**Background**

Indoor cats left alone all day get bored. A maker of small plastic and metal components wants a finished product of its own for pet shops: a rolling toy shaped like a robot's head. It roams a hard floor, throws a laser dot ahead of itself and waves two antennae with balls on their ends. Owners switch it on and walk away, so it must keep moving without help.

**Goals**

- Roll at 0.15 to 0.25 m/s, and get clear of a wall within 6 s without being touched.
- Run for 1 hour on a charge, drawing no more than 1.3 W in normal running from a 3.7 V supply.
- Recharge within 2.5 hours from a standard USB Type-C plug at 5 V and 0.5 A.
- Put the dot on the floor 0.25 to 0.5 m ahead.
- Let each antenna bend 50° any way and stand up again.
- Cost no more than 7 euros to make, packing excluded.

**Constraints**

- 100,000 toys a year.
- No more than 200 mm wide, 170 mm deep and 155 mm high, antennae included, and 270 g.
- A cat leans on the top with 15 N.
- Nothing may come off under a 50 N pull on an eye or on an antenna's ball.
- The toy still runs after falls from a 0.75 m table.
- The laser is Class 1 to IEC 60825-1.
- Dry rooms with smooth hard floors, cat hair, dust and saliva. An owner with a screwdriver can clear hair from the wheels without opening the electrics.
- Tools with side movements tie up the maker's toolroom, so they are kept to the few pieces that cannot do without.
- Assembly is by hand. No step may depend on an operator setting or adjusting a part.

The designer's answer:

**What the floor and the cat ask for**

Rolling is easy. The pieces add up to about 239 g, or 2.3 N. At 4% rolling resistance on wheels of 12 mm radius, that takes 2.3 × 0.04 × 12 = 1.1 mN m. The hard cases are a wall, a paw and a claw. A paw adds 15 N, so one wheel or roller can see at most 15 + 2.3 = 17 N. A claw pulls 50 N on an eye or a ball.

**Getting off a wall with one motor**

Two driven wheels with a motor each, plus bump sensors, would steer well and fit the 200 mm width. They need a second 17 g motor with its own gear train, and they add sensors and drivers to a 7 euro toy. I use one motor and let the mechanism do the steering.

Both wheels are fast on one axle in a round cage, which swivels freely under the body. A vertical shaft on the swivel's axis drives the axle through bevel gears, 14 teeth on 12. The drive's reaction tries to turn the cage with an arm of 12 × 14 / 12 = 14 mm. The tyres resist with half a track of 8.25 mm. In free running the pull is about 0.1 N and tyre grip holds the heading. At a wall the pull rises until one tyre slips, and the cage swings round.

The centre of mass lies about 11 mm behind the swivel and the rollers 40 mm behind it, so the wheels carry 29/40 of the weight, 0.83 N each. One tyre slips at a total pull of 0.74 × 0.83 = 0.6 N with a friction of 1. That takes 0.6 × 14 = 8.4 mN m of the 28 mN m at the shaft.

The motor could sit in the cage, but its wires would then cross a joint that turns endlessly, and slip rings cost money and collect hair. It stands in the body instead.

**From 7,000 rpm to walking pace**

At 0.2 m/s a 24 mm wheel turns at 159 rpm. A size 130 brushed motor gives 0.8 mN m at 7,000 rpm, so I need about 44:1. Spur stages of 8:56 and 9:64 give 49.8:1, and the bevel pair brings it to 42.7:1. The wheels turn at 164 rpm, or 0.21 m/s.

The gears are moulded acetal, which runs quietly with a little grease. At stall the shaft carries 93 mN m. I estimate 42 to 50 MPa in the teeth, still to be tested. A resettable fuse and the controller's jam cut-out limit how long a stall lasts.

Both shafts are headed steel with shoulders. Each gear and hub on them is pressed up to its shoulder, so the operator sets nothing there.

**A swivel that carries the paw**

The cage's neck, 6 mm across and 13 mm long, turns in a boss of the gearbox base. Its 0.25 mm of play lets the cage rock about 1°, which keeps both tyres on the floor. The weight rests on the greased floor of a dish round the neck, away from the tyres. In a fall the cage's rim meets the base after 0.7 mm, so the neck does not take the whole blow. Four ribbed ears tie the base to the lower shell.

With 17 N on one tyre, the 2.5 mm axle bends at 35 MPa; even soft steel yields only above about 200 MPa.

**Shells, and what moulding asks of them**

At 100,000 a year, injection moulding suits the shells, gears and small plastic pieces. The body is two ABS shells, 178 mm across, parted level at the seam. Eyes, nose, button, lamp and USB socket all sit in notches open to that seam, so those openings need no slides. The roller pins lie in slots open downward, which need none either. A side movement remains on the eye base, for its groove.

Walls are 1.8 mm. At 2.5 mm, some 60,000 mm² of skin would add 0.7 × 60,000 × 0.00105 = 44 g and break the mass limit.

**Eyes and antennae that stay on**

Each eye has a grooved stem trapped between the shells. Its flange is 13.6 mm square behind an opening at most 10.7 mm wide. At 50 N the flange bends at 50 × 1.8 / (40 × 1.4² / 6) = 7 MPa, against about 40 MPa for ABS. The eye's ring and pupil are pegged and glued.

For the antennae, a soft rubber rod would bend far enough but could be chewed through. I coil 0.6 mm stainless wire to 8.4 mm outside. A screw clamps its lower eye and the cup to the upper shell. Its upper loop goes round a pin inside the two-part ball, so the spring's hold in the ball does not rest on glue. The two halves are cemented to each other. A 50 N pull puts 8 × 50 × 7.8 / (π × 0.6³) = 4,600 MPa into the coil. It will stretch for good; the aim is only that it stays attached.

**Laser, cell and leads**

A 6 mm Class 1 module of at most 0.39 mW sits behind the clear red nose. It is tilted 6° down from 38 mm up, so the dot lands 38 / tan 6° = 360 mm ahead. The nose's tip is a flat pane, which keeps the beam narrow.

The 600 mAh cell lies on foam tape on a bed of ribs. The charger gives it 400 mA. The board at the rear carries USB-C socket, charger, controller, button, lamp and a shock switch that wakes the toy. Three plugged leads run to cell, motor and laser, all within the body.

**Putting it together and opening it again**

1. Press the bevel pinion on the centre shaft and pass the shaft up through the cage's neck. Set the gearbox base, with the idler's pin already pressed in, on the neck.
2. Fit the idler gear and press on the output gear, which keeps the cage in.
3. Lay in the axle with its wheels, and screw on the cage cover, the gearbox lid, the motor and its strap.
4. With the lower shell upside down, drop in each roller on its pin and screw on its keeper. Turn the shell over, fit cell, drive, nose, laser and board, and plug in the leads.
5. Add the eyes and the finished top, and drive four screws from below.

Two screws under the toy release the cage cover, so an owner can clear hair from the axle with the body closed. Two more release each roller's keeper, and the roller lifts out with its pin.

**Check against the brief**

- Size: met, 178 × 153 × 138 mm within 200 × 170 × 155 mm.
- Mass: to be weighed. The pieces add up to about 239 g, inside the 270 g limit.
- Speed: 0.21 m/s by calculation, to be tested. It depends on controller software that holds the motor at 7,000 rpm. Straight on the cell I expect 0.26 to 0.33 m/s, too fast.
- Leaving a wall within 6 s: to be tested. I expect 1 s head-on and up to 5 s after a glancing hit.
- Running time: the charge suffices, 600 / 350 mA = 1.7 h of rolling in all, for the 1 h asked. But a timer is to stop the toy after five minutes, and a knock from the cat is to wake it again. The brief wants no such help, so the buyer must agree or the timer must go.
- Power: to be measured. At rated load the motor's 1.2 W, laser's 0.07 W and lamp's 0.02 W make 1.29 W of the 1.3 W, before the controller. Free rolling loads the motor far less.
- Charging: 1.5 h at full current plus the tail, to be tested.
- USB plug: met, the socket's mouth is 0.3 mm below the skin, and a plug allows 0.45 mm.
- Dot: 0.36 m as drawn. The 0.5 m limit lets the beam point 1.6° high, so the module's order must cap its error.
- Antenna bend: met. At 50° the wire sees about 280 MPa at the cup, and spring wire takes over 1,000 MPa.
- 15 N paw: the axle holds; the shells are to be tested. A paw on the front tips the toy onto the cage cover's rim, and it should fall back by itself.
- 50 N on an eye: the stem's flange holds; the shells round it and the glued ring and pupil are to be tested.
- 50 N on a ball: to be tested. The pin inside sees about 41 MPa at its root, close to what ABS bears, so it must be thicker, with a wider loop. Whether the wire's open lower eye stays under its screw is to be worked out.
- Falls: to be tested.
- Laser class: the module is bought as Class 1; the finished toy is to be tested.
- Hair: met, though the driving wheels' slots still let some in. In its pocket each roller has only (7.2 − 6.6) / 2 = 0.3 mm open beside it, too little for a screwdriver, so the rollers come out. Each runs on a loose 2 × 10 mm pin, held up by a keeper with two screws, and the body stays closed.
- Dust and saliva: not shown. The USB mouth and button's gap open towards the board; tests must settle whether it needs coating.
- Side movements: met, on one piece.
- No adjusting: met. Shoulders and seats set the drive, and the motor's pinion is pressed flush with its shaft's end on a flat plate. The laser is pushed forward in its cradle until it meets the nose's flange. The flange's back lies 2.0 + 1.2 = 3.2 mm behind the face and the module's front is planned at 3.8 mm, so it moves 0.6 mm at most, along its own beam. The dot's place does not depend on that.
- Cost: not costed. The single motor and the lack of wall sensors serve it.

The price of this drive is sensitivity to drag. About 3 mN m on the axle is enough to make the body spin round the cage, so each hub has 0.2 mm of end play and the axle must run free. Its drag with hair is still to be measured, and the wheels' slots narrowed if it is too high.

design.py (build123d, millimetres) builds the pieces and their assembly, and ends with product, the parts list, where each made piece names the folder of its shop programs. Its other words: bodies: what moves as one, the first standing still; joins: how the copies of a body hold; joints: a tree, each at 0 in the pose drawn; couples: gears, screws, belts and cables; followers: pushed along until they touch; rolls: how it runs on the floor; cables: drawn only; order: each copy with the way it comes from, and how far; show: about six seconds of the product at work; along: threaded on before the wire is fixed; flexes: a piece that bends as the hinge; pushed: stays until it is moved on; carries: the load of its use; yearly: how many are made in a year; spec: the ratings, loads, sizes and flows of such a product; drives: what moves each axis. Part 1 of 2:

FILE: design.py
"""Rolling cat toy: a round two-shell body with spring antennae, a laser nose and a bump-and-go drive."""

import functools
import math
from itertools import accumulate

from build123d import *


# Moulding
DRAFT, RIB_DRAFT, BORE_DRAFT = 1.0, 0.6, 0.6
WALL, THIN_WALL, RIB = 1.8, 1.4, 1.0
LEAD_IN = 0.3

# Body: round in plan, mirrored about the seam, with the face cut across its front
BODY_R, FACE_Y, SEAM_Z = 89, -59, 38
PROFILE = [(BODY_R, 0), (88.3, 8), (85.6, 15.5), (79.5, 21.2), (70, 25.1), (59, 27.6), (45, 29.6), (25, 31), (0, 31.5)]  # radius, height from the seam
FACE_EDGE_R = 2.5
UNDER, OVER = 5, 70  # levels outside the skin, where ribs and bosses start before they are trimmed to it
SEAM_GAP = 0.3
LOWER_RIM_Z, UPPER_RIM_Z = SEAM_Z - SEAM_GAP / 2, SEAM_Z + SEAM_GAP / 2
LIP_H, LIP_IN, REBATE_IN = 2.0, 0.95, 0.85
TOWERS = [(-58, -39), (58, -39), (-39, 59), (39, 59)]  # shell screws
TOWER_D, TOWER_BORE, TOWER_TOP_Z, TOWER_FLOOR, TOWER_PILOT = 8.4, 5.8, 49, 1.8, 1.2

# Tapping screws for plastics
SHELL_SCREW, SHELL_PILOT, SHELL_CLEAR, SHELL_BOSS = (2.6, 8), 2.1, 3.0, 5.2
INNER_SCREW, INNER_PILOT, INNER_CLEAR, INNER_BOSS = (2, 6), 1.6, 2.4, 4.0
PILOT_DEPTH, BASE_PILOT_DEPTH, BOSS_CORE_D = 6.5, 8, 2.8

# Eyes and nose
EYE_X, EYE_D, EYE_T = 32.5, 28.4, 3.0
RING_D, RING_BORE, PUPIL_D, RELIEF = 27.8, 17.6, 9.6, 2.0
STEM, STEM_L, STEM_FLANGE, FLANGE_T = 10, 2.1, 13.6, 1.4
RING_PEG_R, RING_PEG_D, PUPIL_PEG_D, PEG_L, GLUE_GAP = 11.4, 2.0, 3.0, 2.5, 0.2
NOSE_D, NOSE_PROUD, NOSE_BORE = 3.6, 2.0, 1.6
NOSE_FLANGE, NOSE_L, NOSE_WINDOW, NOSE_PANE = (10, 6, 1.2), 2.0, 2.0, 1.0
NOTCH_PLAY = 0.1

# Antennae
ANTENNA_X, ANTENNA_Y = 33, -25
ANTENNAE = [(-ANTENNA_X, ANTENNA_Y), (ANTENNA_X, ANTENNA_Y)]
CUP_D, CUP_BORE, CUP_TOP_Z = 11.2, 9.2, 73
CUP_FOOT_Z, CUP_FLOOR, CUP_SEAT_T, CUP_WELL_D, CUP_WELL_DRAFT = 64.3, 1.8, 1.6, 12.1, 8
WIRE, COIL_D, OPEN_PITCH, OPEN_TURNS = 0.6, 8.4, 3.5, 14
CLOSE_PITCH, FOOT_TURNS, HEAD_TURNS = 0.7, 2, 6
COILS = [(FOOT_TURNS, CLOSE_PITCH), (OPEN_TURNS, OPEN_PITCH), (HEAD_TURNS, CLOSE_PITCH)]
COIL_R = (COIL_D - WIRE) / 2
FOOT_EYE_R, FOOT_EYE_SWEEP, LOOP_R, LOOP_TURNS = 1.7, 270, 2.05, 1.5  # a flat eye under a screw's head, an upright loop round the ball's pin
BALL_D, COLLAR_D, COLLAR_DROP, BALL_TWISTS = 21, 11, 11, (70, 0)  # twists: how each ball's seam is turned
BALL_WALL, BALL_BORE, BALL_STEP, BALL_TONGUES = 2.1, 8.7, 0.8, [(4, 82), (184, 36)]  # tongues: start and sweep in degrees
BALL_PIN_D, BALL_PIN_DROP = 3.2, 4
SPRING_Z = CUP_FOOT_Z + CUP_FLOOR + WIRE / 2
SPRING_H = sum(turns * pitch for turns, pitch in COILS)
BALL_Z = SPRING_Z + SPRING_H + LOOP_R + BALL_PIN_DROP

# Gears, greased: two spur stages of 50:1 and a bevel pair of 14:12
PRESSURE_ANGLE, THINNING, BEVEL_THINNING = 20, 0.06, 0.11
MOTOR_PINION, FIRST_WHEEL = (8, 0.5, 0.4), (56, 0.5, -0.4)  # teeth, module, shift
SECOND_PINION, OUTPUT_WHEEL = (9, 0.6, 0.45), (64, 0.6, -0.45)
BEVEL_MODULE, BEVEL_PINION, BEVEL_WHEEL = 0.8, 14, 12  # module, teeth, teeth
BEVEL_TOE, BEVEL_BACK, BEVEL_HUB, BEVEL_WHEEL_TOE = 2.9, 6.0, 7.1, 3.4  # faces of pinion and wheel, from where their axes cross
IDLER_Y = SECOND_PINION[1] * (SECOND_PINION[0] + OUTPUT_WHEEL[0]) / 2
MOTOR_Y = IDLER_Y + MOTOR_PINION[1] * (MOTOR_PINION[0] + FIRST_WHEEL[0]) / 2
SHAFT_D, AXLE_D, SHOULDER = 2.0, 2.5, 0.5  # both shafts are thicker between their knurled ends, and each gear and hub is pressed up to that shoulder
PRESS, RUN, CLOSE_RUN, END_PLAY, SMALL_LEAD_IN = 0.02, 0.15, 0.1, 0.15, 0.2
PRESS_BORE, RUN_BORE = SHAFT_D - PRESS, SHAFT_D + RUN
GEAR_HUB_D, GEAR_WEB, GEAR_RIM, GEAR_PAD, PINION_L = 5.0, 1.4, 1.4, 0.2, 4.0
OUTPUT_FACE, OUTPUT_L, WHEEL_FACE = 2.7, 5.0, 2.5

# Cage and wheels
CAGE_D, CAGE_BOTTOM_Z, CAGE_EDGE_R = 44, 2, 3
WHEEL_D, WHEEL_W, TRACK, CAGE_TOP_Z = 24, 3.5, 16.5, 26
AXLE_Z = WHEEL_D / 2
RIM_D, BEAD_H, BEAD_W, TYRE_STRETCH, WHEEL_SLOT = 17, 0.6, 1.4, 0.6, (4.5, 18.5)
HUB_OUT, AXLE_PLAY, WEB_T, AXLE_HALF, CAGE_SCREW_Y, CAGE_PILOT = 2.7, 0.2, 1.6, 13.2, 14, 1.2  # end play at each hub: an axle that drags makes the toy spin
WEB_X = TRACK / 2 + HUB_OUT + AXLE_PLAY + WEB_T / 2
CAGE_SCREWS = [(0, -CAGE_SCREW_Y), (0, CAGE_SCREW_Y)]
CAGE_SCREW_Z = AXLE_Z - CAGE_PILOT - THIN_WALL
DISH_R, DISH_WALL, DISH_FLOOR = 4.8, 1.1, 1.3  # the swivel's sunk thrust face, which keeps its grease off the tyres
DISH_UNDER_Z = AXLE_Z + BEVEL_HUB + END_PLAY
DISH_Z = DISH_UNDER_Z + DISH_FLOOR
NECK_D, NECK_PLAY, NECK_BOSS_D = 6, 0.25, 8.9  # 13 long; the play lets the cage rock 1 degree, so that both tyres stay on the floor
WELL_D = 45.5
ROLLER_X, ROLLER_Y, ROLLER_D, ROLLER_W, ROLLER_HUB_L = 42, 40, 14, 6.6, 6.9
ROLLER_POCKET, CHEEK, CHEEK_Z = (7.2, 16.4, 15.2), 2.6, 5.9
ROLLER_PIN_L, ROLLER_PIN_SLOT = 10, (10.3, SHAFT_D + CLOSE_RUN)  # loose pins in slots open downward, so that an owner can take the rollers out
KEEPER_Z, KEEPER_SCREW_Y = CHEEK_Z - THIN_WALL, 11
KEEPER_SCREWS = [(x, ROLLER_Y + y) for x in (-ROLLER_X, ROLLER_X) for y in (-KEEPER_SCREW_Y, KEEPER_SCREW_Y)]
PIN_L, PIN_HEAD_D, PIN_HEAD_H = 12.2, 3.6, 0.9

# Gearbox
BUMP_GAP = 0.7  # in a fall the cage's rim lands on the base, under the gear chamber's wall
BASE_Z, BASE_T, BASE_R, SKIRT_H = CAGE_TOP_Z + BUMP_GAP, 1.8, 25.3, 1.5
FLOOR_Z, LID_Z, LID_T, LID_LIP, THRUST_PAD = BASE_Z + BASE_T, 36.6, 1.8, 1.0, 0.6
MOTOR_Z = LID_Z + LID_T
CHAMBER_R, LOBE_R, LOBE_Y = 21, 15.6, 27
BASE_SCREWS = [(-28, 12), (28, 12), (-21.5, -21.5), (21.5, -21.5)]
LID_SCREWS = [(-19.6, 23), (19.6, 23), (0, -23.8)]
EAR_D, BASE_EAR_D, EAR_RIBS, STIFF_RIB, BASE_RIB_H, LID_RIB_X, LID_RIB_H = 8, 9.4, 7, 1.2, 6, 10.8, 7
IDLER_PIN_Z, IDLER_SEAT_Z, IDLER_BOSS = BASE_Z + PIN_HEAD_H, 29.6, 5.8
COMPOUND_Z, COMPOUND_TOP_Z = IDLER_SEAT_Z + END_PLAY, LID_Z - THRUST_PAD - END_PLAY
OUTPUT_GEAR_Z = LID_Z - LID_LIP - 0.1 - GEAR_WEB - GEAR_PAD
NECK_BOSS_Z = OUTPUT_GEAR_Z - END_PLAY
NECK_TOP_Z = NECK_BOSS_Z - 0.2
HOOD_BORE, HOOD_Z, TOP_BEARING_L = 6.4, OUTPUT_GEAR_Z + OUTPUT_L + 0.6, 2.5
SHAFT_FOOT_Z, SHAFT_TOP_Z = AXLE_Z + BEVEL_TOE, HOOD_Z + TOP_BEARING_L
CAN_D, CAN_FLATS, CAN_L, MOTOR_FRONT, MOTOR_REAR, MOTOR_SHAFT_L = 20.1, 15.1, 25, (6.15, 1.7), (10, 2), 9.4  # size 130 motor
MOTOR_PINION_Z = MOTOR_Z - MOTOR_SHAFT_L  # pressed flush with the shaft's end
TAB_X, TAB_Z, TAB_OUT = 4, 22.5, 2.5
SLEEVE_H, STRAP_X, STRAP_W, STRAP_DROP, STRAP_SPAN, STRAP_LEAN = 10, 15, 13.4, 6, 20.5, 3.5
STRAP_SCREWS = [(-STRAP_X, MOTOR_Y), (STRAP_X, MOTOR_Y)]
STRAP_Z = MOTOR_Z + CAN_L - STRAP_DROP

# Electrics
CELL, CELL_Y, CELL_BED_Z, TAPE = (42, 30, 5), 44, 13.4, (34, 24, 1)  # 503040 with its protection board
BED_RIBS, BED_PITCH = 11, 3.2
LASER_D, LASER_L, LASER_TILT, LASER_Y, CRADLE_X, SADDLES_Y = 6, 14, 6, -55.2, 4, (-52.5, -47.5, -42.5)
GUIDES = [(-36, -18), (-34, 26)]
GUIDE_TOP_Z, GUIDE_SLOT = 27, (2.0, 5)
BOARD_W, BOARD_FRONT_Y, BOARD_R, BOARD_T, BOARD_TOP_Z = 48, 53, 85.1, 1.6, 34.4
BOARD_Z = BOARD_TOP_Z - BOARD_T
TONGUE_W, TONGUE_Y = 12, 87.5
BOARD_SCREWS, BOARD_HOLE = [(-20, 66), (20, 66)], 2.2
USB, USB_MOUTH_Y, USB_OPENING = (8.94, 6.8, 3.26), 88.7, 9.5  # USB Type-C receptacle; a plug allows its mouth 0.45 of recess
BUTTON_ANGLE, BUTTON_D, BUTTON_FLANGE_D, BUTTON_R, BUTTON_TRAVEL = -11, 8.4, 10.4, (85.6, 86.5, 88.5), 0.3  # sunk below the skin, out of a wall's reach
SWITCH_R, SWITCH_AXIS, PLUNGER_D, PLUNGER_L = 81.8, 4.0, 3.5, 5.75  # 6 x 6 right-angle tact switch, PTS645 8.35
BUTTON_Z = BOARD_TOP_Z + SWITCH_AXIS
LAMP_ANGLE, LAMP_D, LAMP_R, LAMP_L = 9, 3, 84, 4.9
SHOCK_AT, SHOCK_D, SHOCK_L = (-10.5, 74.2), 4.6, 11.5
PH, ZH = (2.0, 4.5, 6.0, 1.95), (1.5, 3.5, 4.5, 1.5)  # JST series: pitch, depth, height, end margin
HEADERS = {"Cell": (13, 57, 3, PH), "Motor": (-4, 57, 2, PH), "Laser": (-17, 57, 2, ZH)}  # x, y, poles, series
HEADER_FLOOR, PLUG_PROUD = 1.2, 2.0

FOOT = (Align.CENTER, Align.CENTER, Align.MIN)
HEAD = (Align.CENTER, Align.CENTER, Align.MAX)


def slope(degrees):
    return math.tan(math.radians(degrees))


def half_section(*points):
    """A polygon of (radius, height) corners, to revolve about Z."""
    with BuildSketch(Plane.XZ) as sketch:
        Polygon(*points, align=None)
    return sketch.sketch


def post(places, d, tip, root, draft=RIB_DRAFT, mode=Mode.ADD):
    """Round bosses or cored holes along Z, d across at the tip and widening to the root."""
    length = abs(tip - root)
    wide = d / 2 + length * slope(draft)
    with Locations(*[(x, y, min(tip, root)) for x, y in places]):
        if draft:
            Cone(*((wide, d / 2) if tip > root else (d / 2, wide)), length, align=FOOT, mode=mode)
        else:
            Cylinder(d / 2, length, align=FOOT, mode=mode)


def hole(places, d, start, end):
    post(places, d, end, start, 0, Mode.SUBTRACT)


def lead_in(places, d, z, side):
    """Chamfers the mouths, at height z, of holes that open upward (1) or downward (-1)."""
    post(places, d - 0.1, z - side * (LEAD_IN + 0.05), z, 45, Mode.SUBTRACT)


def pilot(places, d, mouth, floor):
    """Cored holes for tapping screws, d across where the thread grips."""
    post(places, d - 2 * (abs(floor - mouth) - 3) * slope(BORE_DRAFT), floor, mouth, BORE_DRAFT, Mode.SUBTRACT)
    lead_in(places, d, mouth, math.copysign(1, mouth - floor))


def block(x, y, size, tip, root, draft=RIB_DRAFT, turn=0, r=0, mode=Mode.ADD):
    """A rib or pocket along Z, of that size at the tip and widening to the root."""
    faces = []
    for z, more in ((tip, 0), (root, abs(tip - root) * slope(draft))):
        with BuildSketch(Plane.XY.offset(z)) as section:
            with Locations(Location((x, y), turn)):
                if r:
                    RectangleRounded(size[0] + 2 * more, size[1] + 2 * more, r + more)
                else:
                    Rectangle(size[0] + 2 * more, size[1] + 2 * more)
        faces.append(section.sketch.face())
    loft(faces, ruled=True, mode=mode)


def rib(start, end, tip, root, thick=RIB):
    run = Vector(*end) - Vector(*start)
    middle = Vector(*start) + run / 2
    block(middle.X, middle.Y, (run.length, thick), tip, root, turn=math.degrees(math.atan2(run.Y, run.X)))


def outward(place, radius):
    """The point at that radius from the body's axis, in line with place."""
    return tuple(v * radius / math.hypot(*place) for v in place)


def cut_bore(d, z0, z1, drafts=(0, 0), lead=LEAD_IN):
    """A through bore on the Z axis with a lead-in at each end. drafts: how it widens toward z0 and toward z1."""
    low, high = (d / 2 + (z1 - z0) * slope(draft) for draft in drafts)
    revolve(half_section((0, z1), (high + lead, z1), (high, z1 - lead), (low, z0 + lead), (low + lead, z0), (0, z0)), Axis.Z, mode=Mode.SUBTRACT)


# ---------------------------------------------------------------- shells

def fair_curve(points, side=1):
    """A spline through (radius, height) points in the XZ plane, with draft at the seam and level at the crown."""
    points = [Vector(r, 0, z) for r, z in points]
    run = [0, *accumulate((b - a).length for a, b in zip(points, points[1:]))]
    return Edge.make_spline(points, [Vector(-slope(1.5), 0, side).normalized(), Vector(-1, 0, 0)], parameters=run, scale=False)


@functools.cache
def dome(side, inset=0.0):
    """The upper (1) or lower (-1) half of the round body, inset from its skin."""
    line, count = fair_curve(PROFILE), 20
    stations = [(line @ (k / count)) + (line % (k / count)).rotate(Axis.Y, -90) * inset for k in range(1, count)]
    points = [(r, SEAM_Z + side * h) for r, h in [(BODY_R - inset, 0), *((p.X, p.Z) for p in stations), (0, PROFILE[-1][1] - inset)]]
    with BuildPart() as body:
        with BuildSketch(Plane.XZ):
            with BuildLine():
                add(Plane.XZ.to_local_coords(fair_curve(points, side)))
                Polyline(points[-1], (0, SEAM_Z), points[0])
            make_face()
        revolve(axis=Axis.Z)
    return body.part


@functools.cache
def skin(side, inset=0.0):
    """That half with its flat face."""
    face = Plane((0, FACE_Y + inset, SEAM_Z), z_dir=(0, 1, -side * slope(DRAFT)))
    with BuildPart() as body:
        add(dome(side, inset))
        split(bisect_by=face, keep=Keep.TOP)
        front = body.faces().filter_by(GeomType.PLANE).sort_by(Axis.Y)[0]
        fillet([e for e in front.edges() if e.geom_type != GeomType.LINE], FACE_EDGE_R - inset)
    return body.part


def plan(inset, z):
    """The seam's outline."""
    corner_y = FACE_Y + FACE_EDGE_R
    corner_x, r = math.sqrt((BODY_R - FACE_EDGE_R) ** 2 - corner_y ** 2), FACE_EDGE_R - inset
    side_x, side_y = outward((corner_x, corner_y), BODY_R - inset)
    with BuildSketch(Plane.XY.offset(z)) as sketch:
        with BuildLine():
            Line((-corner_x, corner_y - r), (corner_x, corner_y - r))
            RadiusArc((corner_x, corner_y - r), (side_x, side_y), -r)
            ThreePointArc((side_x, side_y), (0, BODY_R - inset), (-side_x, side_y))
            RadiusArc((-side_x, side_y), (-corner_x, corner_y - r), -r)
        make_face()
    return sketch.sketch


def rear(angle, radius, z):
    """A plane that faces out of the rear wall."""
    way = Vector(0, 1).rotate(Axis.Z, angle)
    return Plane(way * radius + Vector(0, 0, z), x_dir=way.cross(Vector(0, 0, 1)) * -1, z_dir=way)


def front(x):
    """A plane on the face, facing out of it."""
    return Plane((x, FACE_Y, SEAM_Z), x_dir=(1, 0, 0), z_dir=(0, -1, 0))


def notches(side, reach=1.0):
    """The openings in that shell's rim, each open toward the seam: eyes, nose, button, lamp and USB socket."""
    stem = STEM / 2 + NOTCH_PLAY
    rounds = [(front(0), NOSE_D), (rear(BUTTON_ANGLE, BODY_R, BUTTON_Z), BUTTON_D + 0.5), (rear(LAMP_ANGLE, BODY_R, SEAM_Z), LAMP_D + 0.1)]
    with BuildPart() as cuts:
        for x in (-EYE_X, EYE_X):
            with BuildSketch(front(x).offset(-WALL - 0.3)):
                Polygon((-stem, side * stem), (stem, side * stem), (stem + 0.5, -side * stem), (-stem - 0.5, -side * stem), align=None)
            extrude(amount=WALL + 0.3 + reach, dir=(0, -1, 0))
        for plane, d in rounds:
            with BuildSketch(plane.offset(-WALL - 0.3)):
                Circle(d / 2 + NOTCH_PLAY)
                with Locations((0, -side * 1.5)):
                    Rectangle(d + 2 * NOTCH_PLAY, 3)
            extrude(amount=WALL + 0.3 + reach)
        if side < 0:
            with BuildSketch(rear(0, BODY_R - WALL - 0.5, BOARD_TOP_Z - 0.25)) as port:
                Trapezoid(USB_OPENING + 0.7, 7, 87, align=(Align.CENTER, Align.MAX), rotation=180)
                fillet(port.vertices().group_by(Axis.Y)[0], 1.4)
            extrude(amount=WALL + 0.5 + reach)
    return cuts.part


def underside_hollows():
    """What opens downward in the lower shell: screw counterbores, the cage's well, the cores of the gearbox's bosses, and the roller pockets with their pins' slots."""
    seat = TOWER_TOP_Z - TOWER_FLOOR
    with BuildPart() as hollows:
        post(TOWERS, TOWER_BORE, seat, 0, 0.7)
        post(TOWERS, SHELL_CLEAR, TOWER_TOP_Z, seat, DRAFT)
        post([(0, 0)], WELL_D - 0.6, BASE_Z - 0.1, 0, DRAFT)
        post(BASE_SCREWS, BOSS_CORE_D, BASE_Z - BASE_PILOT_DEPTH - WALL, 0, BORE_DRAFT)
        for x in (-ROLLER_X, ROLLER_X):
            block(x, ROLLER_Y, ROLLER_POCKET[:2], ROLLER_POCKET[2], 0, DRAFT, r=0.8)
            block(x, ROLLER_Y, ROLLER_PIN_SLOT, (ROLLER_D + SHAFT_D) / 2, 0, DRAFT)
    return hollows.part


def laser_plane():
    """The laser's front face, looking along its beam."""
    way = Vector(0, -1, -slope(LASER_TILT))
    return Plane((0, LASER_Y, SEAM_Z + (LASER_Y - FACE_Y) * slope(LASER_TILT)), x_dir=(1, 0, 0), z_dir=way)


def make_lower_shell():
    well_top, nose_back = BASE_Z - 0.1, FACE_Y + NOSE_L + NOSE_FLANGE[2]
    with BuildPart() as fittings:
        # cage well with the gearbox's bosses
        post([(0, 0)], WELL_D + 1.8, well_top, UNDER, DRAFT)
        post(BASE_SCREWS, SHELL_BOSS, BASE_Z, UNDER)
        for place in BASE_SCREWS:
            rib(outward(place, WELL_D / 2), place, BASE_Z - SKIRT_H - 1, UNDER)
        # screw towers, each tied to the floor by a gusset
        post(TOWERS, TOWER_D, TOWER_TOP_Z + TOWER_PILOT, UNDER, 0.7)
        for place in TOWERS:
            rib(place, outward(place, 86), SEAM_Z - 14, UNDER)
        # roller housings
        for x in (-ROLLER_X, ROLLER_X):
            block(x, ROLLER_Y, [v + 2 * 1.6 for v in ROLLER_POCKET[:2]], ROLLER_POCKET[2] + 1.6, UNDER, DRAFT, r=2.4)
        post(KEEPER_SCREWS, INNER_BOSS, CHEEK_Z + PILOT_DEPTH + THIN_WALL, UNDER)
        # cell pocket: a bed of ribs between four fences
        for x in (BED_PITCH * (k - (BED_RIBS - 1) / 2) for k in range(BED_RIBS)):
            rib((x, CELL_Y - TAPE[1] / 2), (x, CELL_Y + TAPE[1] / 2), CELL_BED_Z, UNDER, 1.2)
        fence_x, fence_y, fence_z = CELL[0] / 2 + 1.2, CELL[1] / 2 + 1.2, CELL_BED_Z + TAPE[2] + CELL[2] - 1.5
        for way in (-1, 1):
            rib((way * fence_x, CELL_Y - 11), (way * fence_x, CELL_Y + 11), fence_z, UNDER)
            rib((-14, CELL_Y + way * fence_y), (14, CELL_Y + way * fence_y), fence_z, UNDER)
        # board bosses, tied to the rear wall against the push of button and plug
        post(BOARD_SCREWS, INNER_BOSS, BOARD_Z, UNDER)
        for x, y in BOARD_SCREWS:
            rib((x, y), (x, BODY_R), BOARD_Z - 3, UNDER)
        # laser cradle
        for x in (-CRADLE_X, CRADLE_X):
            rib((x, FACE_Y + 1.6), (x, SADDLES_Y[-1] + RIB / 2), SEAM_Z - 0.5, UNDER)
        for y in SADDLES_Y:
            rib((-CRADLE_X, y), (CRADLE_X, y), SEAM_Z - 0.5, UNDER)
        # guides of the laser's lead
        for x, y in GUIDES:
            rib((x - 3.5, y), (x + 3.5, y), GUIDE_TOP_Z, UNDER, 1.2)
    with BuildPart() as envelope:
        add(skin(-1, WALL / 2))
        extrude(plan(WALL + 0.3, SEAM_Z), 20)
    with BuildPart() as shell:
        add(skin(-1))
        for x in (-ROLLER_X, ROLLER_X):
            block(x, ROLLER_Y, (ROLLER_POCKET[0] + 2 * CHEEK, 7), CHEEK_Z, ROLLER_D, DRAFT, r=1)
        post(KEEPER_SCREWS, INNER_BOSS, CHEEK_Z, ROLLER_D)
        add(skin(-1, WALL), mode=Mode.SUBTRACT)
        split(bisect_by=Plane.XY.offset(LOWER_RIM_Z), keep=Keep.BOTTOM)
        with BuildPart():
            extrude(plan(LIP_IN, LOWER_RIM_Z), LIP_H)
            extrude(plan(WALL + 0.05, LOWER_RIM_Z), LIP_H, mode=Mode.SUBTRACT)
        with BuildPart():
            add(fittings.part)
            add(envelope.part, mode=Mode.INTERSECT)
        add(underside_hollows(), mode=Mode.SUBTRACT)
        add(notches(-1), mode=Mode.SUBTRACT)
        post(TOWERS, SHELL_BOSS + 0.2, TOWER_TOP_Z, TOWER_TOP_Z + TOWER_PILOT, 10, Mode.SUBTRACT)
        pilot(BASE_SCREWS, SHELL_PILOT, BASE_Z, BASE_Z - BASE_PILOT_DEPTH)
        pilot(BOARD_SCREWS, INNER_PILOT, BOARD_Z, BOARD_Z - PILOT_DEPTH)
        pilot(KEEPER_SCREWS, INNER_PILOT, CHEEK_Z, CHEEK_Z + PILOT_DEPTH)
        # seats of the laser, the nose's flange and the board's tongue
        with Locations(laser_plane()):
            Cylinder(LASER_D / 2 + GLUE_GAP / 4, LASER_L + 2, align=HEAD, mode=Mode.SUBTRACT)
        block(0, nose_back - 0.65, (NOSE_FLANGE[0] + 1, 1.5), SEAM_Z - NOSE_FLANGE[1] / 2 - NOTCH_PLAY, SEAM_Z, 0, mode=Mode.SUBTRACT)
        block(0, TONGUE_Y - 1.3, (TONGUE_W + 0.6, 3), BOARD_Z, SEAM_Z + LIP_H + 1, r=0.8, mode=Mode.SUBTRACT)
        for x, y in GUIDES:
            block(x, y, (GUIDE_SLOT[0], 4), GUIDE_TOP_Z - GUIDE_SLOT[1], GUIDE_TOP_Z, 2, mode=Mode.SUBTRACT)
    return shell.part


def cup_wells():
    """The wells in the upper shell that seat the antenna cups, with the pilot holes of their screws."""
    with BuildPart() as wells:
        post(ANTENNAE, CUP_WELL_D, CUP_FOOT_Z, CUP_TOP_Z, CUP_WELL_DRAFT)
        post(ANTENNAE, SHELL_PILOT - 0.07, CUP_FOOT_Z - PILOT_DEPTH, CUP_FOOT_Z, BORE_DRAFT)
        post(ANTENNAE, SHELL_PILOT - 0.1, CUP_FOOT_Z - LEAD_IN - 0.05, CUP_FOOT_Z, 45)
    return wells.part


def make_upper_shell():
    with BuildPart() as fittings:
        post(TOWERS, SHELL_BOSS, TOWER_TOP_Z, OVER)
        for place in TOWERS:
            rib(outward(place, 60), outward(place, 83), TOWER_TOP_Z + 8, OVER, 0.9)
        post(ANTENNAE, CUP_WELL_D + 2.5, CUP_FOOT_Z - CUP_SEAT_T, OVER, CUP_WELL_DRAFT)
        post(ANTENNAE, SHELL_BOSS, CUP_FOOT_Z - PILOT_DEPTH, CUP_FOOT_Z)
    with BuildPart() as shell:
        add(skin(1))
        add(skin(1, WALL), mode=Mode.SUBTRACT)
        split(bisect_by=Plane.XY.offset(UPPER_RIM_Z), keep=Keep.TOP)
        extrude(plan(REBATE_IN, SEAM_Z), LIP_H, mode=Mode.SUBTRACT)
        with BuildPart():
            add(fittings.part)
            add(skin(1, WALL / 2), mode=Mode.INTERSECT)
        add(cup_wells(), mode=Mode.SUBTRACT)
        add(notches(1), mode=Mode.SUBTRACT)
        pilot(TOWERS, SHELL_PILOT, TOWER_TOP_Z, TOWER_TOP_Z + 12.4)
    return shell.part


# ---------------------------------------------------------------- face

def ring_pegs():
    return [(p.position.X, p.position.Y) for p in PolarLocations(RING_PEG_R, 4, 45).local_locations]


def make_eye_base():
    back = -STEM_L - FLANGE_T
    with BuildPart() as eye:
        post([(0, 0)], EYE_D - 0.1, EYE_T, 0, DRAFT)
        fillet(eye.edges().sort_by(Axis.Z)[-1], 0.25)
        block(0, 0, (STEM, STEM), -STEM_L, 0, 0, r=1)
        block(0, 0, (STEM_FLANGE, STEM_FLANGE), back, -STEM_L, DRAFT, r=1.5)
        block(0, 0, (STEM - 3, STEM - 3), 0.6, back, DRAFT, r=0.6, mode=Mode.SUBTRACT)
        hole(ring_pegs(), RING_PEG_D + GLUE_GAP, 0, EYE_T)
        hole([(0, 0)], PUPIL_PEG_D + GLUE_GAP, 0, EYE_T)
    return eye.part


def make_eye_ring():
    with BuildPart() as ring:
        post([(0, 0)], RING_D - 0.1, RELIEF, 0, 1.5)
        post([(0, 0)], RING_BORE, 0, RELIEF, 1.5, Mode.SUBTRACT)
        fillet(ring.faces().sort_by(Axis.Z)[-1].edges(), 0.3)
        post(ring_pegs(), RING_PEG_D, -PEG_L, 0, 0)
        chamfer(ring.edges().group_by(Axis.Z)[0], LEAD_IN)
    return ring.part


def make_pupil():
    with BuildPart() as pupil:
        post([(0, 0)], PUPIL_D, RELIEF, 0, 1.5)
        fillet(pupil.edges().sort_by(Axis.Z)[-1], 0.3)
        post([(0, 0)], PUPIL_PEG_D, -PEG_L, 0, 0)
        chamfer(pupil.edges().sort_by(Axis.Z)[0], LEAD_IN)
    return pupil.part


def make_nose():
    """A hollow dome. Its tip is a flat pane, so that the beam leaves as narrow as it came."""
    r, back = NOSE_D / 2, -NOSE_L - NOSE_FLANGE[2]
    centre = NOSE_PROUD - math.sqrt(r ** 2 - (NOSE_WINDOW / 2) ** 2)
    with BuildPart() as nose:
        block(0, 0, NOSE_FLANGE[:2], back, -NOSE_L, DRAFT, r=1)
        with BuildSketch(Plane.XZ):
            with BuildLine():
                Polyline((NOSE_WINDOW / 2, NOSE_PROUD), (0, NOSE_PROUD), (0, -NOSE_L), (r + 0.03, -NOSE_L), (r, centre))
                RadiusArc((r, centre), (NOSE_WINDOW / 2, NOSE_PROUD), -r)
            make_face()
        revolve(axis=Axis.Z)
        post([(0, 0)], NOSE_BORE - 0.05, NOSE_PROUD - NOSE_PANE, back, BORE_DRAFT, Mode.SUBTRACT)
        post([(0, 0)], NOSE_BORE - 0.05, back + 1, back, 20, Mode.SUBTRACT)
    return nose.part


# ---------------------------------------------------------------- antennae

def make_antenna_cup():
    """One screw clamps the spring's eye and this floor to the shell."""
    height = CUP_TOP_Z - CUP_FOOT_Z
    lean = height * slope(0.6)
    with BuildPart() as cup:
        revolve(half_section((0, 0), (CUP_D / 2 + lean / 2, 0), (CUP_D / 2 - lean / 2, height), (CUP_BORE / 2, height), (CUP_BORE / 2 - 0.07, CUP_FLOOR), (0, CUP_FLOOR)), Axis.Z)
        fillet(cup.edges().filter_by(GeomType.CIRCLE).group_by(Axis.Z)[-1], 0.25)
        hole([(0, 0)], SHELL_SCREW[0] + 0.2, 0, CUP_FLOOR)
    return cup.part


def make_antenna_spring():
    """Right-handed, open-wound between close-wound ends. The loop stands at the coil's side, so that screw and driver pass down the middle."""
    on_arc = lambda r, degrees, x=0, z=0: Vector(r, 0, z).rotate(Axis.Z, degrees) + Vector(x, 0, 0)
    step, points, z = 30, [], 0
    points += [on_arc(FOOT_EYE_R, a) for a in range(180 - FOOT_EYE_SWEEP, 180, step)]
    points += [on_arc((COIL_R + FOOT_EYE_R) / 2, a, (COIL_R - FOOT_EYE_R) / 2) for a in range(180, 360, step)]
    for turns, pitch in COILS:
        points += [on_arc(COIL_R, a, z=z + pitch * a / 360) for a in range(0, 360 * turns, step)]
        z += turns * pitch
    points += [Vector(COIL_R + CLOSE_PITCH * a / 360, 0, z + LOOP_R) + Vector(0, 0, -LOOP_R).rotate(Axis.X, a) for a in range(0, int(360 * LOOP_TURNS) + 1, step)]
    coil, lengths = Edge.make_spline(points), len(points) * step // 360
    with BuildPart() as spring:
        with BuildSketch(Plane(coil @ 0, z_dir=coil % 0)):
            Circle(WIRE / 2)
        sweep(path=Wire([coil.trim(k / lengths, (k + 1) / lengths) for k in range(lengths)]))
    return spring.part


def make_ball_half():
    """Two alike close round the spring's top turns, tongues in rebates, and their pins meet through its loop. The joint is the XY plane; the collar points to -Y."""
    outer, inner = BALL_D / 2, BALL_D / 2 - BALL_WALL
    with BuildPart() as half:
        with BuildSketch():
            Circle(outer)
            Rectangle(COLLAR_D, COLLAR_DROP, align=(Align.CENTER, Align.MAX))
            Circle(inner, mode=Mode.SUBTRACT)
            Rectangle(BALL_BORE, COLLAR_DROP, align=(Align.CENTER, Align.MAX), mode=Mode.SUBTRACT)
            split(bisect_by=Plane.YZ)
        revolve(axis=Axis.Y, revolution_arc=-180)
        post([(0, -BALL_PIN_DROP)], BALL_PIN_D, LEAD_IN, inner + 0.1)
        post([(0, -BALL_PIN_DROP)], BALL_PIN_D - 2 * LEAD_IN, 0, LEAD_IN, 45)
        step = outer - BALL_WALL / 2
        for start, sweep_angle in BALL_TONGUES:
            tongue = half_section((inner, 0), (step - 0.04, 0), (step - 0.1, -BALL_STEP), (inner + 0.05, -BALL_STEP))
            rebate = half_section((inner - 1, 0), (step + 0.04, 0), (step, BALL_STEP + 0.1), (inner - 1, BALL_STEP + 0.1))
            revolve(tongue.rotate(Axis.Z, start), Axis.Z, sweep_angle)
            revolve(rebate.rotate(Axis.Z, 178 - start - sweep_angle), Axis.Z, sweep_angle + 4, mode=Mode.SUBTRACT)
    return half.part


# ---------------------------------------------------------------- gears

def pitch_radius(gear):
    return gear[0] * gear[1] / 2


def root_radius(gear):
    teeth, module, shift = gear
    return module * (teeth / 2 - 1.4 + shift)


def toothed(teeth, root, flank, z):
    """Teeth with round roots; a tooth lies on +X. flank: radius and half the tooth's angle at its foot, middle and tip."""
    polar = lambda r, a: (r * math.cos(a), r * math.sin(a))
    (low, foot), step = flank[0], math.tau / teeth
    with BuildSketch(Plane.XY.offset(z)) as outline:
        with BuildLine():
            for at in (step * k for k in range(teeth)):
                rising, falling = ([polar(r, at + way * half) for r, half in flank] for way in (-1, 1))
                ThreePointArc(*rising)
                Line(rising[-1], falling[-1])
                ThreePointArc(*falling)
                ThreePointArc(falling[0], polar(root, at + step / 2), polar(low, at + step - foot))
        make_face()
    return outline.sketch


def gear_outline(gear, z):
    """Involute spur teeth. The roots are deep, so that the tips clear their rounds; pinions have their tips shortened."""
    teeth, module, shift = gear
    pitch_r, root, pressure = pitch_radius(gear), root_radius(gear), math.radians(PRESSURE_ANGLE)
    base, tip = pitch_r * math.cos(pressure), pitch_r + module * (1 + shift - (0.15 if shift > 0 else 0))
    thick, low = module * (math.pi / 2 + 2 * shift * math.tan(pressure)) - THINNING, max(base, root + 0.3 * module)
    involute = lambda r: math.tan(math.acos(base / r)) - math.acos(base / r)
    return toothed(teeth, root, [(r, thick / (2 * pitch_r) + involute(pitch_r) - involute(r)) for r in (low, (low + tip) / 2, tip)], z)


def bevel_teeth(teeth, mate, toe, back):
    """Straight bevel teeth between two planes, with the cones' apex at the origin; a tooth lies on +X."""
    cone, pitch_r = math.atan2(teeth, mate), BEVEL_MODULE * teeth / 2
    depth, base = BEVEL_MODULE * math.sin(cone) / pitch_r, math.asin(math.sin(cone) * math.cos(math.radians(PRESSURE_ANGLE)))
    root, tip = cone - math.atan(1.4 * depth), cone + math.atan(0.95 * depth)
    involute = lambda a: math.acos(min(1, math.cos(a) / math.cos(base))) / math.sin(base) - math.acos(min(1, math.tan(base) / math.tan(a)))
    half = lambda a: (BEVEL_MODULE * math.pi / 2 - BEVEL_THINNING) / (2 * pitch_r) + involute(cone) - involute(a)
    low = root + 0.45 * depth
    flank = [(low, half(base)), (cone, half(cone)), (tip, half(tip))]
    with BuildPart() as ring:
        loft([toothed(teeth, z * math.tan(root), [(z * math.tan(a), angle) for a, angle in flank], z).face() for z in (toe, back)], ruled=True)
        post([(0, 0)], 2 * (pitch_r + 0.75 * BEVEL_MODULE * math.cos(cone)), toe - 1, back + 1, RIB_DRAFT, Mode.INTERSECT)
    return ring.part


def cut_dish(outer_r, face, floor, inner_r=GEAR_HUB_D / 2):
    """Cores a wheel out between its hub and rim."""
    revolve(half_section((inner_r, face), (outer_r, face), (outer_r - 0.1, floor), (inner_r + 0.1, floor)), Axis.Z, mode=Mode.SUBTRACT)


def make_pinion():
    with BuildPart() as pinion:
        extrude(gear_outline(MOTOR_PINION, 0), PINION_L, dir=(0, 0, 1))
        cut_bore(PRESS_BORE, 0, PINION_L, lead=SMALL_LEAD_IN)
    return pinion.part


def make_compound_gear():
    top = COMPOUND_TOP_Z - COMPOUND_Z
    with BuildPart() as gear:
        extrude(gear_outline(FIRST_WHEEL, 0).rotate(Axis.Z, 180 / FIRST_WHEEL[0]), WHEEL_FACE, dir=(0, 0, 1))
        extrude(gear_outline(SECOND_PINION, WHEEL_FACE), top - WHEEL_FACE, dir=(0, 0, 1))
        cut_dish(root_radius(FIRST_WHEEL) - GEAR_RIM, 0, WHEEL_FACE - GEAR_WEB)
        cut_bore(SHAFT_D + CLOSE_RUN, 0, top, lead=SMALL_LEAD_IN)
    return gear.part


def make_output_gear():
    """When the toy is lifted, its pad rests on the neck's boss and carries shaft and cage."""
    top = GEAR_PAD + GEAR_WEB
    with BuildPart() as gear:
        extrude(gear_outline(OUTPUT_WHEEL, top - OUTPUT_FACE), OUTPUT_FACE, dir=(0, 0, 1))
        post([(0, 0)], 2 * (root_radius(OUTPUT_WHEEL) - GEAR_RIM), GEAR_PAD, top - OUTPUT_FACE, 4, Mode.SUBTRACT)
        post([(0, 0)], NECK_BOSS_D, 0, GEAR_PAD, 10)
        post([(0, 0)], GEAR_HUB_D, OUTPUT_L, top, DRAFT)
        cut_bore(PRESS_BORE, 0, OUTPUT_L, lead=SMALL_LEAD_IN)
    return gear.part


def make_bevel_pinion():
    """The origin is where its axis crosses the axle. Its hub bears under the cage's dish."""
    with BuildPart() as pinion:
        add(bevel_teeth(BEVEL_PINION, BEVEL_WHEEL, BEVEL_TOE, BEVEL_BACK))
        post([(0, 0)], GEAR_HUB_D + 0.6, BEVEL_HUB, BEVEL_BACK, 3)
        cut_bore(PRESS_BORE, BEVEL_TOE, BEVEL_HUB, lead=SMALL_LEAD_IN)
    return pinion.part


def stepped_section(d, foot, low, high, top):
    """Radius and height of a shaft with chamfered ends of diameter d, and shoulders at low and high."""
    r, cut, neck = d / 2, LEAD_IN, SMALL_LEAD_IN / 2
    return [(0, foot), (r - cut, foot), (r, foot + cut), (r, low - neck), (r + neck, low), (r + SHOULDER, low),
            (r + SHOULDER, high), (r + neck, high), (r, high + neck), (r, top - cut), (r - cut, top), (0, top)]


def centre_shaft_section():
    return stepped_section(SHAFT_D, SHAFT_FOOT_Z, AXLE_Z + BEVEL_HUB, OUTPUT_GEAR_Z, SHAFT_TOP_Z)


def axle_section():
    return stepped_section(AXLE_D, -AXLE_HALF, -BEVEL_WHEEL_TOE, BEVEL_WHEEL_TOE, AXLE_HALF)


def pin_section():
    r, head, cut = SHAFT_D / 2, PIN_HEAD_D / 2, LEAD_IN
    return [(0, -PIN_HEAD_H), (head - cut, -PIN_HEAD_H), (head, cut - PIN_HEAD_H), (head, 0), (r, 0), (r, PIN_L - cut), (r - cut, PIN_L), (0, PIN_L)]


def make_centre_shaft():
    """Knurled under the bevel pinion and the output gear; the knurls pass clear through the neck's wider bore."""
    with BuildPart() as shaft:
        revolve(half_section(*centre_shaft_section()), Axis.Z)
    return shaft.part


def make_axle():
    """Alike at both ends: a knurl for a hub, then a plain journal."""
    with BuildPart() as axle:
        revolve(half_section(*axle_section()), Axis.Z)
    return axle.part


def make_pivot_pin():
    """Carries the compound gear. Knurled under its head, where it is pressed in."""
    with BuildPart() as pin:
        revolve(half_section(*pin_section()), Axis.Z)
    return pin.part


# ---------------------------------------------------------------- wheels and cage

def wheel(rim_d, width, hubs):
    """A disc wheel about z = 0, drafted both ways from there. hubs: the height of the hub's end on each side that is cored out."""
    with BuildPart() as disc:
        for side in (-1, 1):
            post([(0, 0)], rim_d - width * slope(DRAFT), side * width / 2, 0, DRAFT)
        for end in hubs:
            face = math.copysign(width / 2, end)
            cut_dish(rim_d / 2 - THIN_WALL, face, math.copysign(THIN_WALL / 2, end))
            post([(0, 0)], GEAR_HUB_D - 0.4, end, face, DRAFT)
    return disc.part


def bead_section(base_r):
    return half_section((base_r - 0.2, -BEAD_W / 2 - 0.2), (base_r + BEAD_H, -BEAD_W / 2 + 0.2), (base_r + BEAD_H + 0.02, 0), (base_r + BEAD_H, BEAD_W / 2 - 0.2), (base_r - 0.2, BEAD_W / 2 + 0.2))


def make_driving_hub():
    """+Z is outward; its sleeve reaches in to the axle's shoulder."""
    inner = BEVEL_WHEEL_TOE - TRACK / 2
    with BuildPart() as hub:
        add(wheel(RIM_D, WHEEL_W, (inner, HUB_OUT)))
        revolve(bead_section(RIM_D / 2), Axis.Z)
        cut_bore(AXLE_D - PRESS, inner, HUB_OUT, lead=SMALL_LEAD_IN)
    return hub.part


def make_geared_hub():
    """The other wheel, with the bevel teeth on its inner face; a gap lies on +X."""
    with BuildPart() as hub:
        add(wheel(RIM_D, WHEEL_W, (HUB_OUT,)))
        revolve(bead_section(RIM_D / 2), Axis.Z)
        with Locations(Location((0, 0, -TRACK / 2), 180 / BEVEL_WHEEL)):
            add(bevel_teeth(BEVEL_WHEEL, BEVEL_PINION, BEVEL_WHEEL_TOE, (TRACK - WHEEL_W) / 2))
        cut_bore(AXLE_D - PRESS, BEVEL_WHEEL_TOE - TRACK / 2, HUB_OUT, lead=SMALL_LEAD_IN)
    return hub.part


def make_tyre():
    with BuildPart() as tyre:
        Cylinder(WHEEL_D / 2, WHEEL_W)
        fillet(tyre.edges().filter_by(GeomType.CIRCLE), 1.2)
        Cylinder((RIM_D - TYRE_STRETCH) / 2, WHEEL_W, mode=Mode.SUBTRACT)
        revolve(bead_section((RIM_D - TYRE_STRETCH) / 2 + 0.1), Axis.Z, mode=Mode.SUBTRACT)
    return tyre.part


def make_roller():
    with BuildPart() as roller:
        add(wheel(ROLLER_D, ROLLER_W, (-ROLLER_HUB_L / 2, ROLLER_HUB_L / 2)))
        cut_bore(RUN_BORE, -ROLLER_HUB_L / 2, ROLLER_HUB_L / 2)
        circles = roller.edges().filter_by(GeomType.CIRCLE)
        fillet([e for e in circles if e.radius > ROLLER_D / 2 - 0.2 and abs(e.arc_center.Z) > 1], 0.5)
    return roller.part


def make_roller_keeper():
    """Closes the slots of a roller's pin from below."""
    with BuildPart() as keeper:
        block(0, 0, (ROLLER_POCKET[0] + 2 * CHEEK, 2 * KEEPER_SCREW_Y + 6), 0, THIN_WALL, DRAFT, r=3)
        block(0, 0, (ROLLER_POCKET[0] + 0.8, ROLLER_POCKET[1]), 0, THIN_WALL, DRAFT, r=0.8, mode=Mode.SUBTRACT)
        hole([(0, -KEEPER_SCREW_Y), (0, KEEPER_SCREW_Y)], INNER_CLEAR, 0, THIN_WALL)
    return keeper.part


def cage_half(far, edge_r):
    """A drum from the axle's plane to its closed end, with the two webs that carry the axle."""
    way = math.copysign(1, far - AXLE_Z)
    inside, closed = far - way * THIN_WALL, CAGE_D - 2 * abs(far - AXLE_Z) * slope(DRAFT)
    with BuildPart() as room:
        post([(0, 0)], closed - 2 * THIN_WALL, inside, AXLE_Z, DRAFT)
        fillet(room.edges().sort_by(Axis.Z)[-1 if way > 0 else 0], max(edge_r - THIN_WALL, 0.4))
        for x in (-WEB_X, WEB_X):
            block(x, 0, (WEB_T, CAGE_D), AXLE_Z, far, mode=Mode.SUBTRACT)
    with BuildPart() as drum:
        post([(0, 0)], closed, far, AXLE_Z, DRAFT)
        fillet(drum.edges().sort_by(Axis.Z)[-1 if way > 0 else 0], edge_r)
        add(room.part, mode=Mode.SUBTRACT)
        with Locations(Location((0, 0, AXLE_Z), (0, 90, 0))):
            Cylinder((AXLE_D + RUN) / 2, 2 * AXLE_HALF + 1, mode=Mode.SUBTRACT)
    return drum.part


def make_cage_body():
    """The body's weight rests on the dish's greased floor, round the neck."""
    with BuildPart() as cage:
        add(cage_half(CAGE_TOP_Z, 1.2))
        post([(0, 0)], 2 * (DISH_R + DISH_WALL), DISH_UNDER_Z, CAGE_TOP_Z - 0.5, DRAFT)
        post([(0, 0)], 2 * DISH_R, DISH_Z, CAGE_TOP_Z, DRAFT, Mode.SUBTRACT)
        post([(0, 0)], NECK_D, NECK_TOP_Z, DISH_Z, BORE_DRAFT)
        chamfer(cage.edges().sort_by(Axis.Z)[-1], SMALL_LEAD_IN)
        cut_bore(SHAFT_D + 2 * SHOULDER + CLOSE_RUN, DISH_UNDER_Z, NECK_TOP_Z, (0, BORE_DRAFT), SMALL_LEAD_IN)
        post(CAGE_SCREWS, INNER_BOSS, AXLE_Z - CAGE_PILOT, CAGE_TOP_Z - 0.5)
        pilot(CAGE_SCREWS, INNER_PILOT, AXLE_Z - CAGE_PILOT, AXLE_Z - CAGE_PILOT + PILOT_DEPTH)
        post(CAGE_SCREWS, 2, CAGE_TOP_Z - 6, CAGE_TOP_Z, DRAFT, Mode.SUBTRACT)
    return cage.part


def cover_counterbores():
    with BuildPart() as bores:
        post(CAGE_SCREWS, 4.4, CAGE_SCREW_Z, 0, DRAFT)
        post(CAGE_SCREWS, INNER_CLEAR, AXLE_Z - CAGE_PILOT, CAGE_SCREW_Z, DRAFT)
    return bores.part


def make_cage_cover():
    """The round boss under the toy."""
    with BuildPart() as cover:
        add(cage_half(CAGE_BOTTOM_Z, CAGE_EDGE_R))
        post(CAGE_SCREWS, 6.8, AXLE_Z, CAGE_BOTTOM_Z + 0.5, DRAFT)
        add(cover_counterbores(), mode=Mode.SUBTRACT)
        post(CAGE_SCREWS, INNER_BOSS + 0.2, AXLE_Z - CAGE_PILOT, AXLE_Z, 5, Mode.SUBTRACT)
        for x in (-TRACK / 2, TRACK / 2):
            block(x, 0, WHEEL_SLOT, CAGE_BOTTOM_Z, CAGE_BOTTOM_Z + 3, 3, r=1, mode=Mode.SUBTRACT)
    return cover.part


# ---------------------------------------------------------------- gearbox

def chamber_outline(more, z):
    """Two arcs and their tangents, round the gears."""
    lean = math.degrees(math.asin((CHAMBER_R - LOBE_R) / LOBE_Y))
    big, small = (Vector(r + more, 0).rotate(Axis.Z, lean) + Vector(0, y) for r, y in ((CHAMBER_R, 0), (LOBE_R, LOBE_Y)))
    with BuildSketch(Plane.XY.offset(z)) as outline:
        with BuildLine():
            ThreePointArc((-big.X, big.Y), (0, -CHAMBER_R - more), big)
            Line(big, small)
            ThreePointArc(small, (0, LOBE_Y + LOBE_R + more), (-small.X, small.Y))
            Line((-small.X, small.Y), (-big.X, big.Y))
        make_face()
    return outline.sketch


def chamber(more, tip, root, mode=Mode.ADD):
    """The chamber's outline, wider by more at the tip and widening to the root."""
    loft([chamber_outline(more, tip).face(), chamber_outline(more + abs(tip - root) * slope(DRAFT), root).face()], ruled=True, mode=mode)


def ear_root(place):
    """Where the ear of that screw starts, inside the chamber: square to its wall."""
    x, y = place
    return (math.copysign(10, x), y) if y > 0 else outward(place, 15)


def ear_outline(places, d):
    with BuildSketch() as ears:
        for place in places:
            SlotCenterPoint(tuple((a + b) / 2 for a, b in zip(place, ear_root(place))), place, d)
    return ears.sketch


def make_gearbox_base():
    """The body hangs from its four ears, in a fall too, so each has two ribs to the gear chamber."""
    with BuildPart() as base:
        with BuildSketch(Plane.XY.offset(BASE_Z)):
            Circle(BASE_R)
            add(chamber_outline(THIN_WALL + 0.4, 0))
            add(ear_outline(BASE_SCREWS, BASE_EAR_D))
            add(ear_outline(LID_SCREWS, INNER_BOSS + 1.4))
        extrude(amount=BASE_T, taper=DRAFT)
        # a skirt that centres it on the well
        post([(0, 0)], 2 * BASE_R - 0.2, BASE_Z - SKIRT_H, BASE_Z, DRAFT)
        post([(0, 0)], WELL_D + 2.1, BASE_Z, BASE_Z - SKIRT_H, 4, Mode.SUBTRACT)
        for place in BASE_SCREWS:
            root = Vector(*ear_root(place))
            way = (Vector(*place) - root).normalized()
            for side in (way.rotate(Axis.Z, turn) * EAR_RIBS / 2 for turn in (-90, 90)):
                rib(root + side, Vector(*place) + side + way, FLOOR_Z + BASE_RIB_H, FLOOR_Z, STIFF_RIB)
        chamber(THIN_WALL - 0.1, LID_Z, FLOOR_Z)
        post(LID_SCREWS, INNER_BOSS, LID_Z, FLOOR_Z)
        chamber(0, FLOOR_Z, LID_Z, Mode.SUBTRACT)
        # the long boss that the cage's neck turns in
        post([(0, 0)], NECK_BOSS_D, DISH_Z, BASE_Z, DRAFT)
        post([(0, 0)], NECK_BOSS_D, NECK_BOSS_Z, FLOOR_Z, DRAFT)
        cut_bore(NECK_D + NECK_PLAY, DISH_Z, NECK_BOSS_Z, (BORE_DRAFT, 0))
        post([(0, IDLER_Y)], IDLER_BOSS, IDLER_SEAT_Z, FLOOR_Z, DRAFT)
        hole([(0, IDLER_Y)], PRESS_BORE, IDLER_SEAT_Z, IDLER_PIN_Z)
        post([(0, IDLER_Y)], PIN_HEAD_D + 0.3, IDLER_PIN_Z, BASE_Z - SKIRT_H, 3, Mode.SUBTRACT)
        lead_in([(0, IDLER_Y)], PRESS_BORE, IDLER_PIN_Z, -1)
        pilot(LID_SCREWS, INNER_PILOT, LID_Z, LID_Z - PILOT_DEPTH)
        hole(BASE_SCREWS, SHELL_CLEAR, BASE_Z, FLOOR_Z)
    return base.part


def can_outline(more, z):
    with BuildSketch(Plane.XY.offset(z)) as can:
        Circle(CAN_D / 2 + more)
        Rectangle(2 * CAN_D, CAN_FLATS + 2 * more, mode=Mode.INTERSECT)
    return can.sketch.face()

def make_gearbox_lid():
    top, lean = MOTOR_Z + SLEEVE_H, SLEEVE_H * slope(0.6)
    with BuildPart() as lid:
        with BuildSketch(Plane.XY.offset(LID_Z)):
            add(chamber_outline(THIN_WALL, 0))
            with Locations((0, MOTOR_Y)):
                RectangleRounded(CAN_D + 3.4, CAN_FLATS + 3.4, 4)
            add(ear_outline(LID_SCREWS + STRAP_SCREWS, EAR_D))
        extrude(amount=LID_T, taper=DRAFT)
        # a lip that centres it in the chamber
        chamber(0.07, LID_Z - LID_LIP, LID_Z)
        chamber(-0.9, LID_Z, LID_Z - LID_LIP, Mode.SUBTRACT)
        # the motor's sleeve, tied forward past the screws by two ribs
        at_motor = Pos(0, MOTOR_Y)
        for x in (-LID_RIB_X, LID_RIB_X):
            rib((x, 5), (x, MOTOR_Y), MOTOR_Z + LID_RIB_H, MOTOR_Z, STIFF_RIB)
        loft([at_motor * can_outline(1.3, MOTOR_Z), at_motor * can_outline(1.3 - lean, top)])
        loft([at_motor * can_outline(0.1, MOTOR_Z), at_motor * can_outline(0.1 + lean, top)], mode=Mode.SUBTRACT)
        loft([at_motor * can_outline(0.1, top - 0.5), at_motor * can_outline(0.5, top)], mode=Mode.SUBTRACT)
        post(STRAP_SCREWS, INNER_BOSS, STRAP_Z, MOTOR_Z)
        for way in (-1, 1):
            rib((way * (CAN_D / 2 + 0.8), MOTOR_Y), (way * STRAP_X, MOTOR_Y), top - 1, MOTOR_Z)
        # a hood over the output gear's hub, with the centre shaft's upper bearing
        post([(0, 0)], HOOD_BORE + 2 * THIN_WALL, HOOD_Z + THIN_WALL, MOTOR_Z, DRAFT)
        post([(0, 0)], HOOD_BORE, HOOD_Z, LID_Z, DRAFT, Mode.SUBTRACT)
        post([(0, 0)], 4.4, SHAFT_TOP_Z, HOOD_Z + THIN_WALL, DRAFT)
        cut_bore(SHAFT_D + CLOSE_RUN, HOOD_Z, SHAFT_TOP_Z)
        # the idler pin's socket, with a thrust pad
        idler, pad_z, pin_top = [(0, IDLER_Y)], LID_Z - THRUST_PAD, IDLER_PIN_Z + PIN_L + 0.3
        post(idler, 4.2, pin_top + 1, MOTOR_Z, DRAFT)
        post(idler, 4.2, pad_z, LID_Z, 10)
        hole(idler, SHAFT_D + CLOSE_RUN, pad_z, pin_top)
        lead_in(idler, SHAFT_D + CLOSE_RUN, pad_z, -1)
        hole([(0, MOTOR_Y)], MOTOR_FRONT[0] + 0.1, LID_Z, MOTOR_Z)
        lead_in([(0, MOTOR_Y)], MOTOR_FRONT[0] + 0.1, MOTOR_Z, 1)
        hole(LID_SCREWS, INNER_CLEAR, LID_Z, MOTOR_Z)
        pilot(STRAP_SCREWS, INNER_PILOT, STRAP_Z, STRAP_Z - PILOT_DEPTH)
        post(STRAP_SCREWS, 2, STRAP_Z - PILOT_DEPTH - 3, LID_Z, BORE_DRAFT, Mode.SUBTRACT)
    return lid.part


def make_motor_strap():
    """Bridges the motor's end cap, and centres it by its rear boss."""
    with BuildPart() as strap:
        block(0, 0, (2 * STRAP_X + EAR_D, STRAP_W), THIN_WALL, 0, DRAFT, r=3)
        block(0, 0, (STRAP_SPAN + 2 * THIN_WALL, STRAP_W - 0.8), STRAP_DROP + THIN_WALL, THIN_WALL, STRAP_LEAN)
        block(0, 0, (STRAP_SPAN, STRAP_W + 2), STRAP_DROP, 0, STRAP_LEAN, mode=Mode.SUBTRACT)
        cut_bore(MOTOR_REAR[0] + 0.2, STRAP_DROP, STRAP_DROP + THIN_WALL)
        hole([(-STRAP_X, 0), (STRAP_X, 0)], INNER_CLEAR, 0, THIN_WALL)
    return strap.part


# ---------------------------------------------------------------- electrics

def board_outline():
    with BuildSketch() as outline:
        Circle(BOARD_R)
        with Locations((0, BOARD_FRONT_Y)):
            Rectangle(BOARD_W, BODY_R, align=(Align.CENTER, Align.MIN), mode=Mode.INTERSECT)
        with Locations((0, TONGUE_Y)):
            Rectangle(TONGUE_W, 8, align=(Align.CENTER, Align.MAX))
        fillet([v for v in outline.vertices() if abs(v.X) > TONGUE_W], 2)
        fillet([v for v in outline.vertices() if 1 < abs(v.X) < TONGUE_W], 0.7)
    return outline.sketch


def make_control_board():
    with BuildPart() as board:
        extrude(board_outline(), BOARD_T)
        hole(BOARD_SCREWS, BOARD_HOLE, 0, BOARD_T)
    return board.part


def make_button_cap():
    """Its six-sided socket is pushed onto the switch's plunger; its flange keeps it in behind the wall, and meets the board's edge just past the click."""
    flange, length = BUTTON_R[1] - BUTTON_R[0], BUTTON_R[2] - BUTTON_R[0]
    with BuildPart() as cap:
        post([(0, 0)], BUTTON_FLANGE_D, flange, 0, DRAFT)
        post([(0, 0)], BUTTON_D - 0.1, length, flange, DRAFT)
        fillet(cap.edges().sort_by(Axis.Z)[-1], 0.8)
        socket, depth = PLUNGER_D / 2 - 0.04, SWITCH_R + PLUNGER_L - BUTTON_R[0]
        with BuildSketch():
            RegularPolygon(socket, 6, major_radius=False)
        extrude(amount=depth, mode=Mode.SUBTRACT)
        lead_in([(0, 0)], PLUNGER_D + 0.1, 0, -1)
    return cap.part


def make_cell_tape():
    with BuildPart() as tape:
        with BuildSketch():
            RectangleRounded(TAPE[0], TAPE[1], 2)
        extrude(amount=TAPE[2])
    return tape.part


# ---------------------------------------------------------------- bought parts

def make_motor():
    """Can and end cap, front face on z = 0, shaft downward."""
    with BuildPart() as motor:
        extrude(can_outline(0, 0), CAN_L)
        post([(0, 0)], MOTOR_FRONT[0], -MOTOR_FRONT[1], 0, 0)
        post([(0, 0)], MOTOR_REAR[0], CAN_L + MOTOR_REAR[1], CAN_L, 0)
        with Locations(*[(x, CAN_FLATS / 2 + TAB_OUT / 2, TAB_Z) for x in (-TAB_X, TAB_X)]):
            Box(0.4, TAB_OUT, 1.8)
        hole([(0, 0)], 13.4, 2, CAN_L - 3)
        hole([(0, 0)], SHAFT_D + 0.06, -MOTOR_FRONT[1], CAN_L + 1)
    return motor.part


def make_motor_rotor():
    with BuildPart() as rotor:
        post([(0, 0)], SHAFT_D, -MOTOR_SHAFT_L, CAN_L + 0.9, 0)
        chamfer(rotor.edges().sort_by(Axis.Z)[0], 0.2)
        post([(0, 0)], 12.8, 4, 16, 0)
        post([(0, 0)], 4.5, 2.1, CAN_L - 3.1, 0)
    return rotor.part


def make_cell():
    with BuildPart() as cell:
        Box(*CELL, align=FOOT)
        fillet(cell.edges().filter_by(Axis.X), 1.5)
    return cell.part


def make_laser():
    with BuildPart() as laser:
        Cylinder(LASER_D / 2, LASER_L, align=HEAD)
        hole([(0, 0)], 2.5, 0, -1)
        with Locations((0, 0, -LASER_L)):
            Box(5, 0.8, 4, align=HEAD)
    return laser.part


def make_usb_socket():
    """Mouth on y = 0, toward +Y."""
    width, depth, height = USB
    with BuildPart() as socket:
        with BuildSketch(Plane.XZ):
            with Locations((0, height / 2)):
                RectangleRounded(width, height, 1.2)
        extrude(amount=depth)
        with BuildSketch(Plane.XZ):
            with Locations((0, height / 2)):
                SlotOverall(8.34, 2.56)
        extrude(amount=6.2, mode=Mode.SUBTRACT)
        with Locations((0, -4, height / 2)):
            Box(6.69, 4.5, 0.7)
    return socket.part
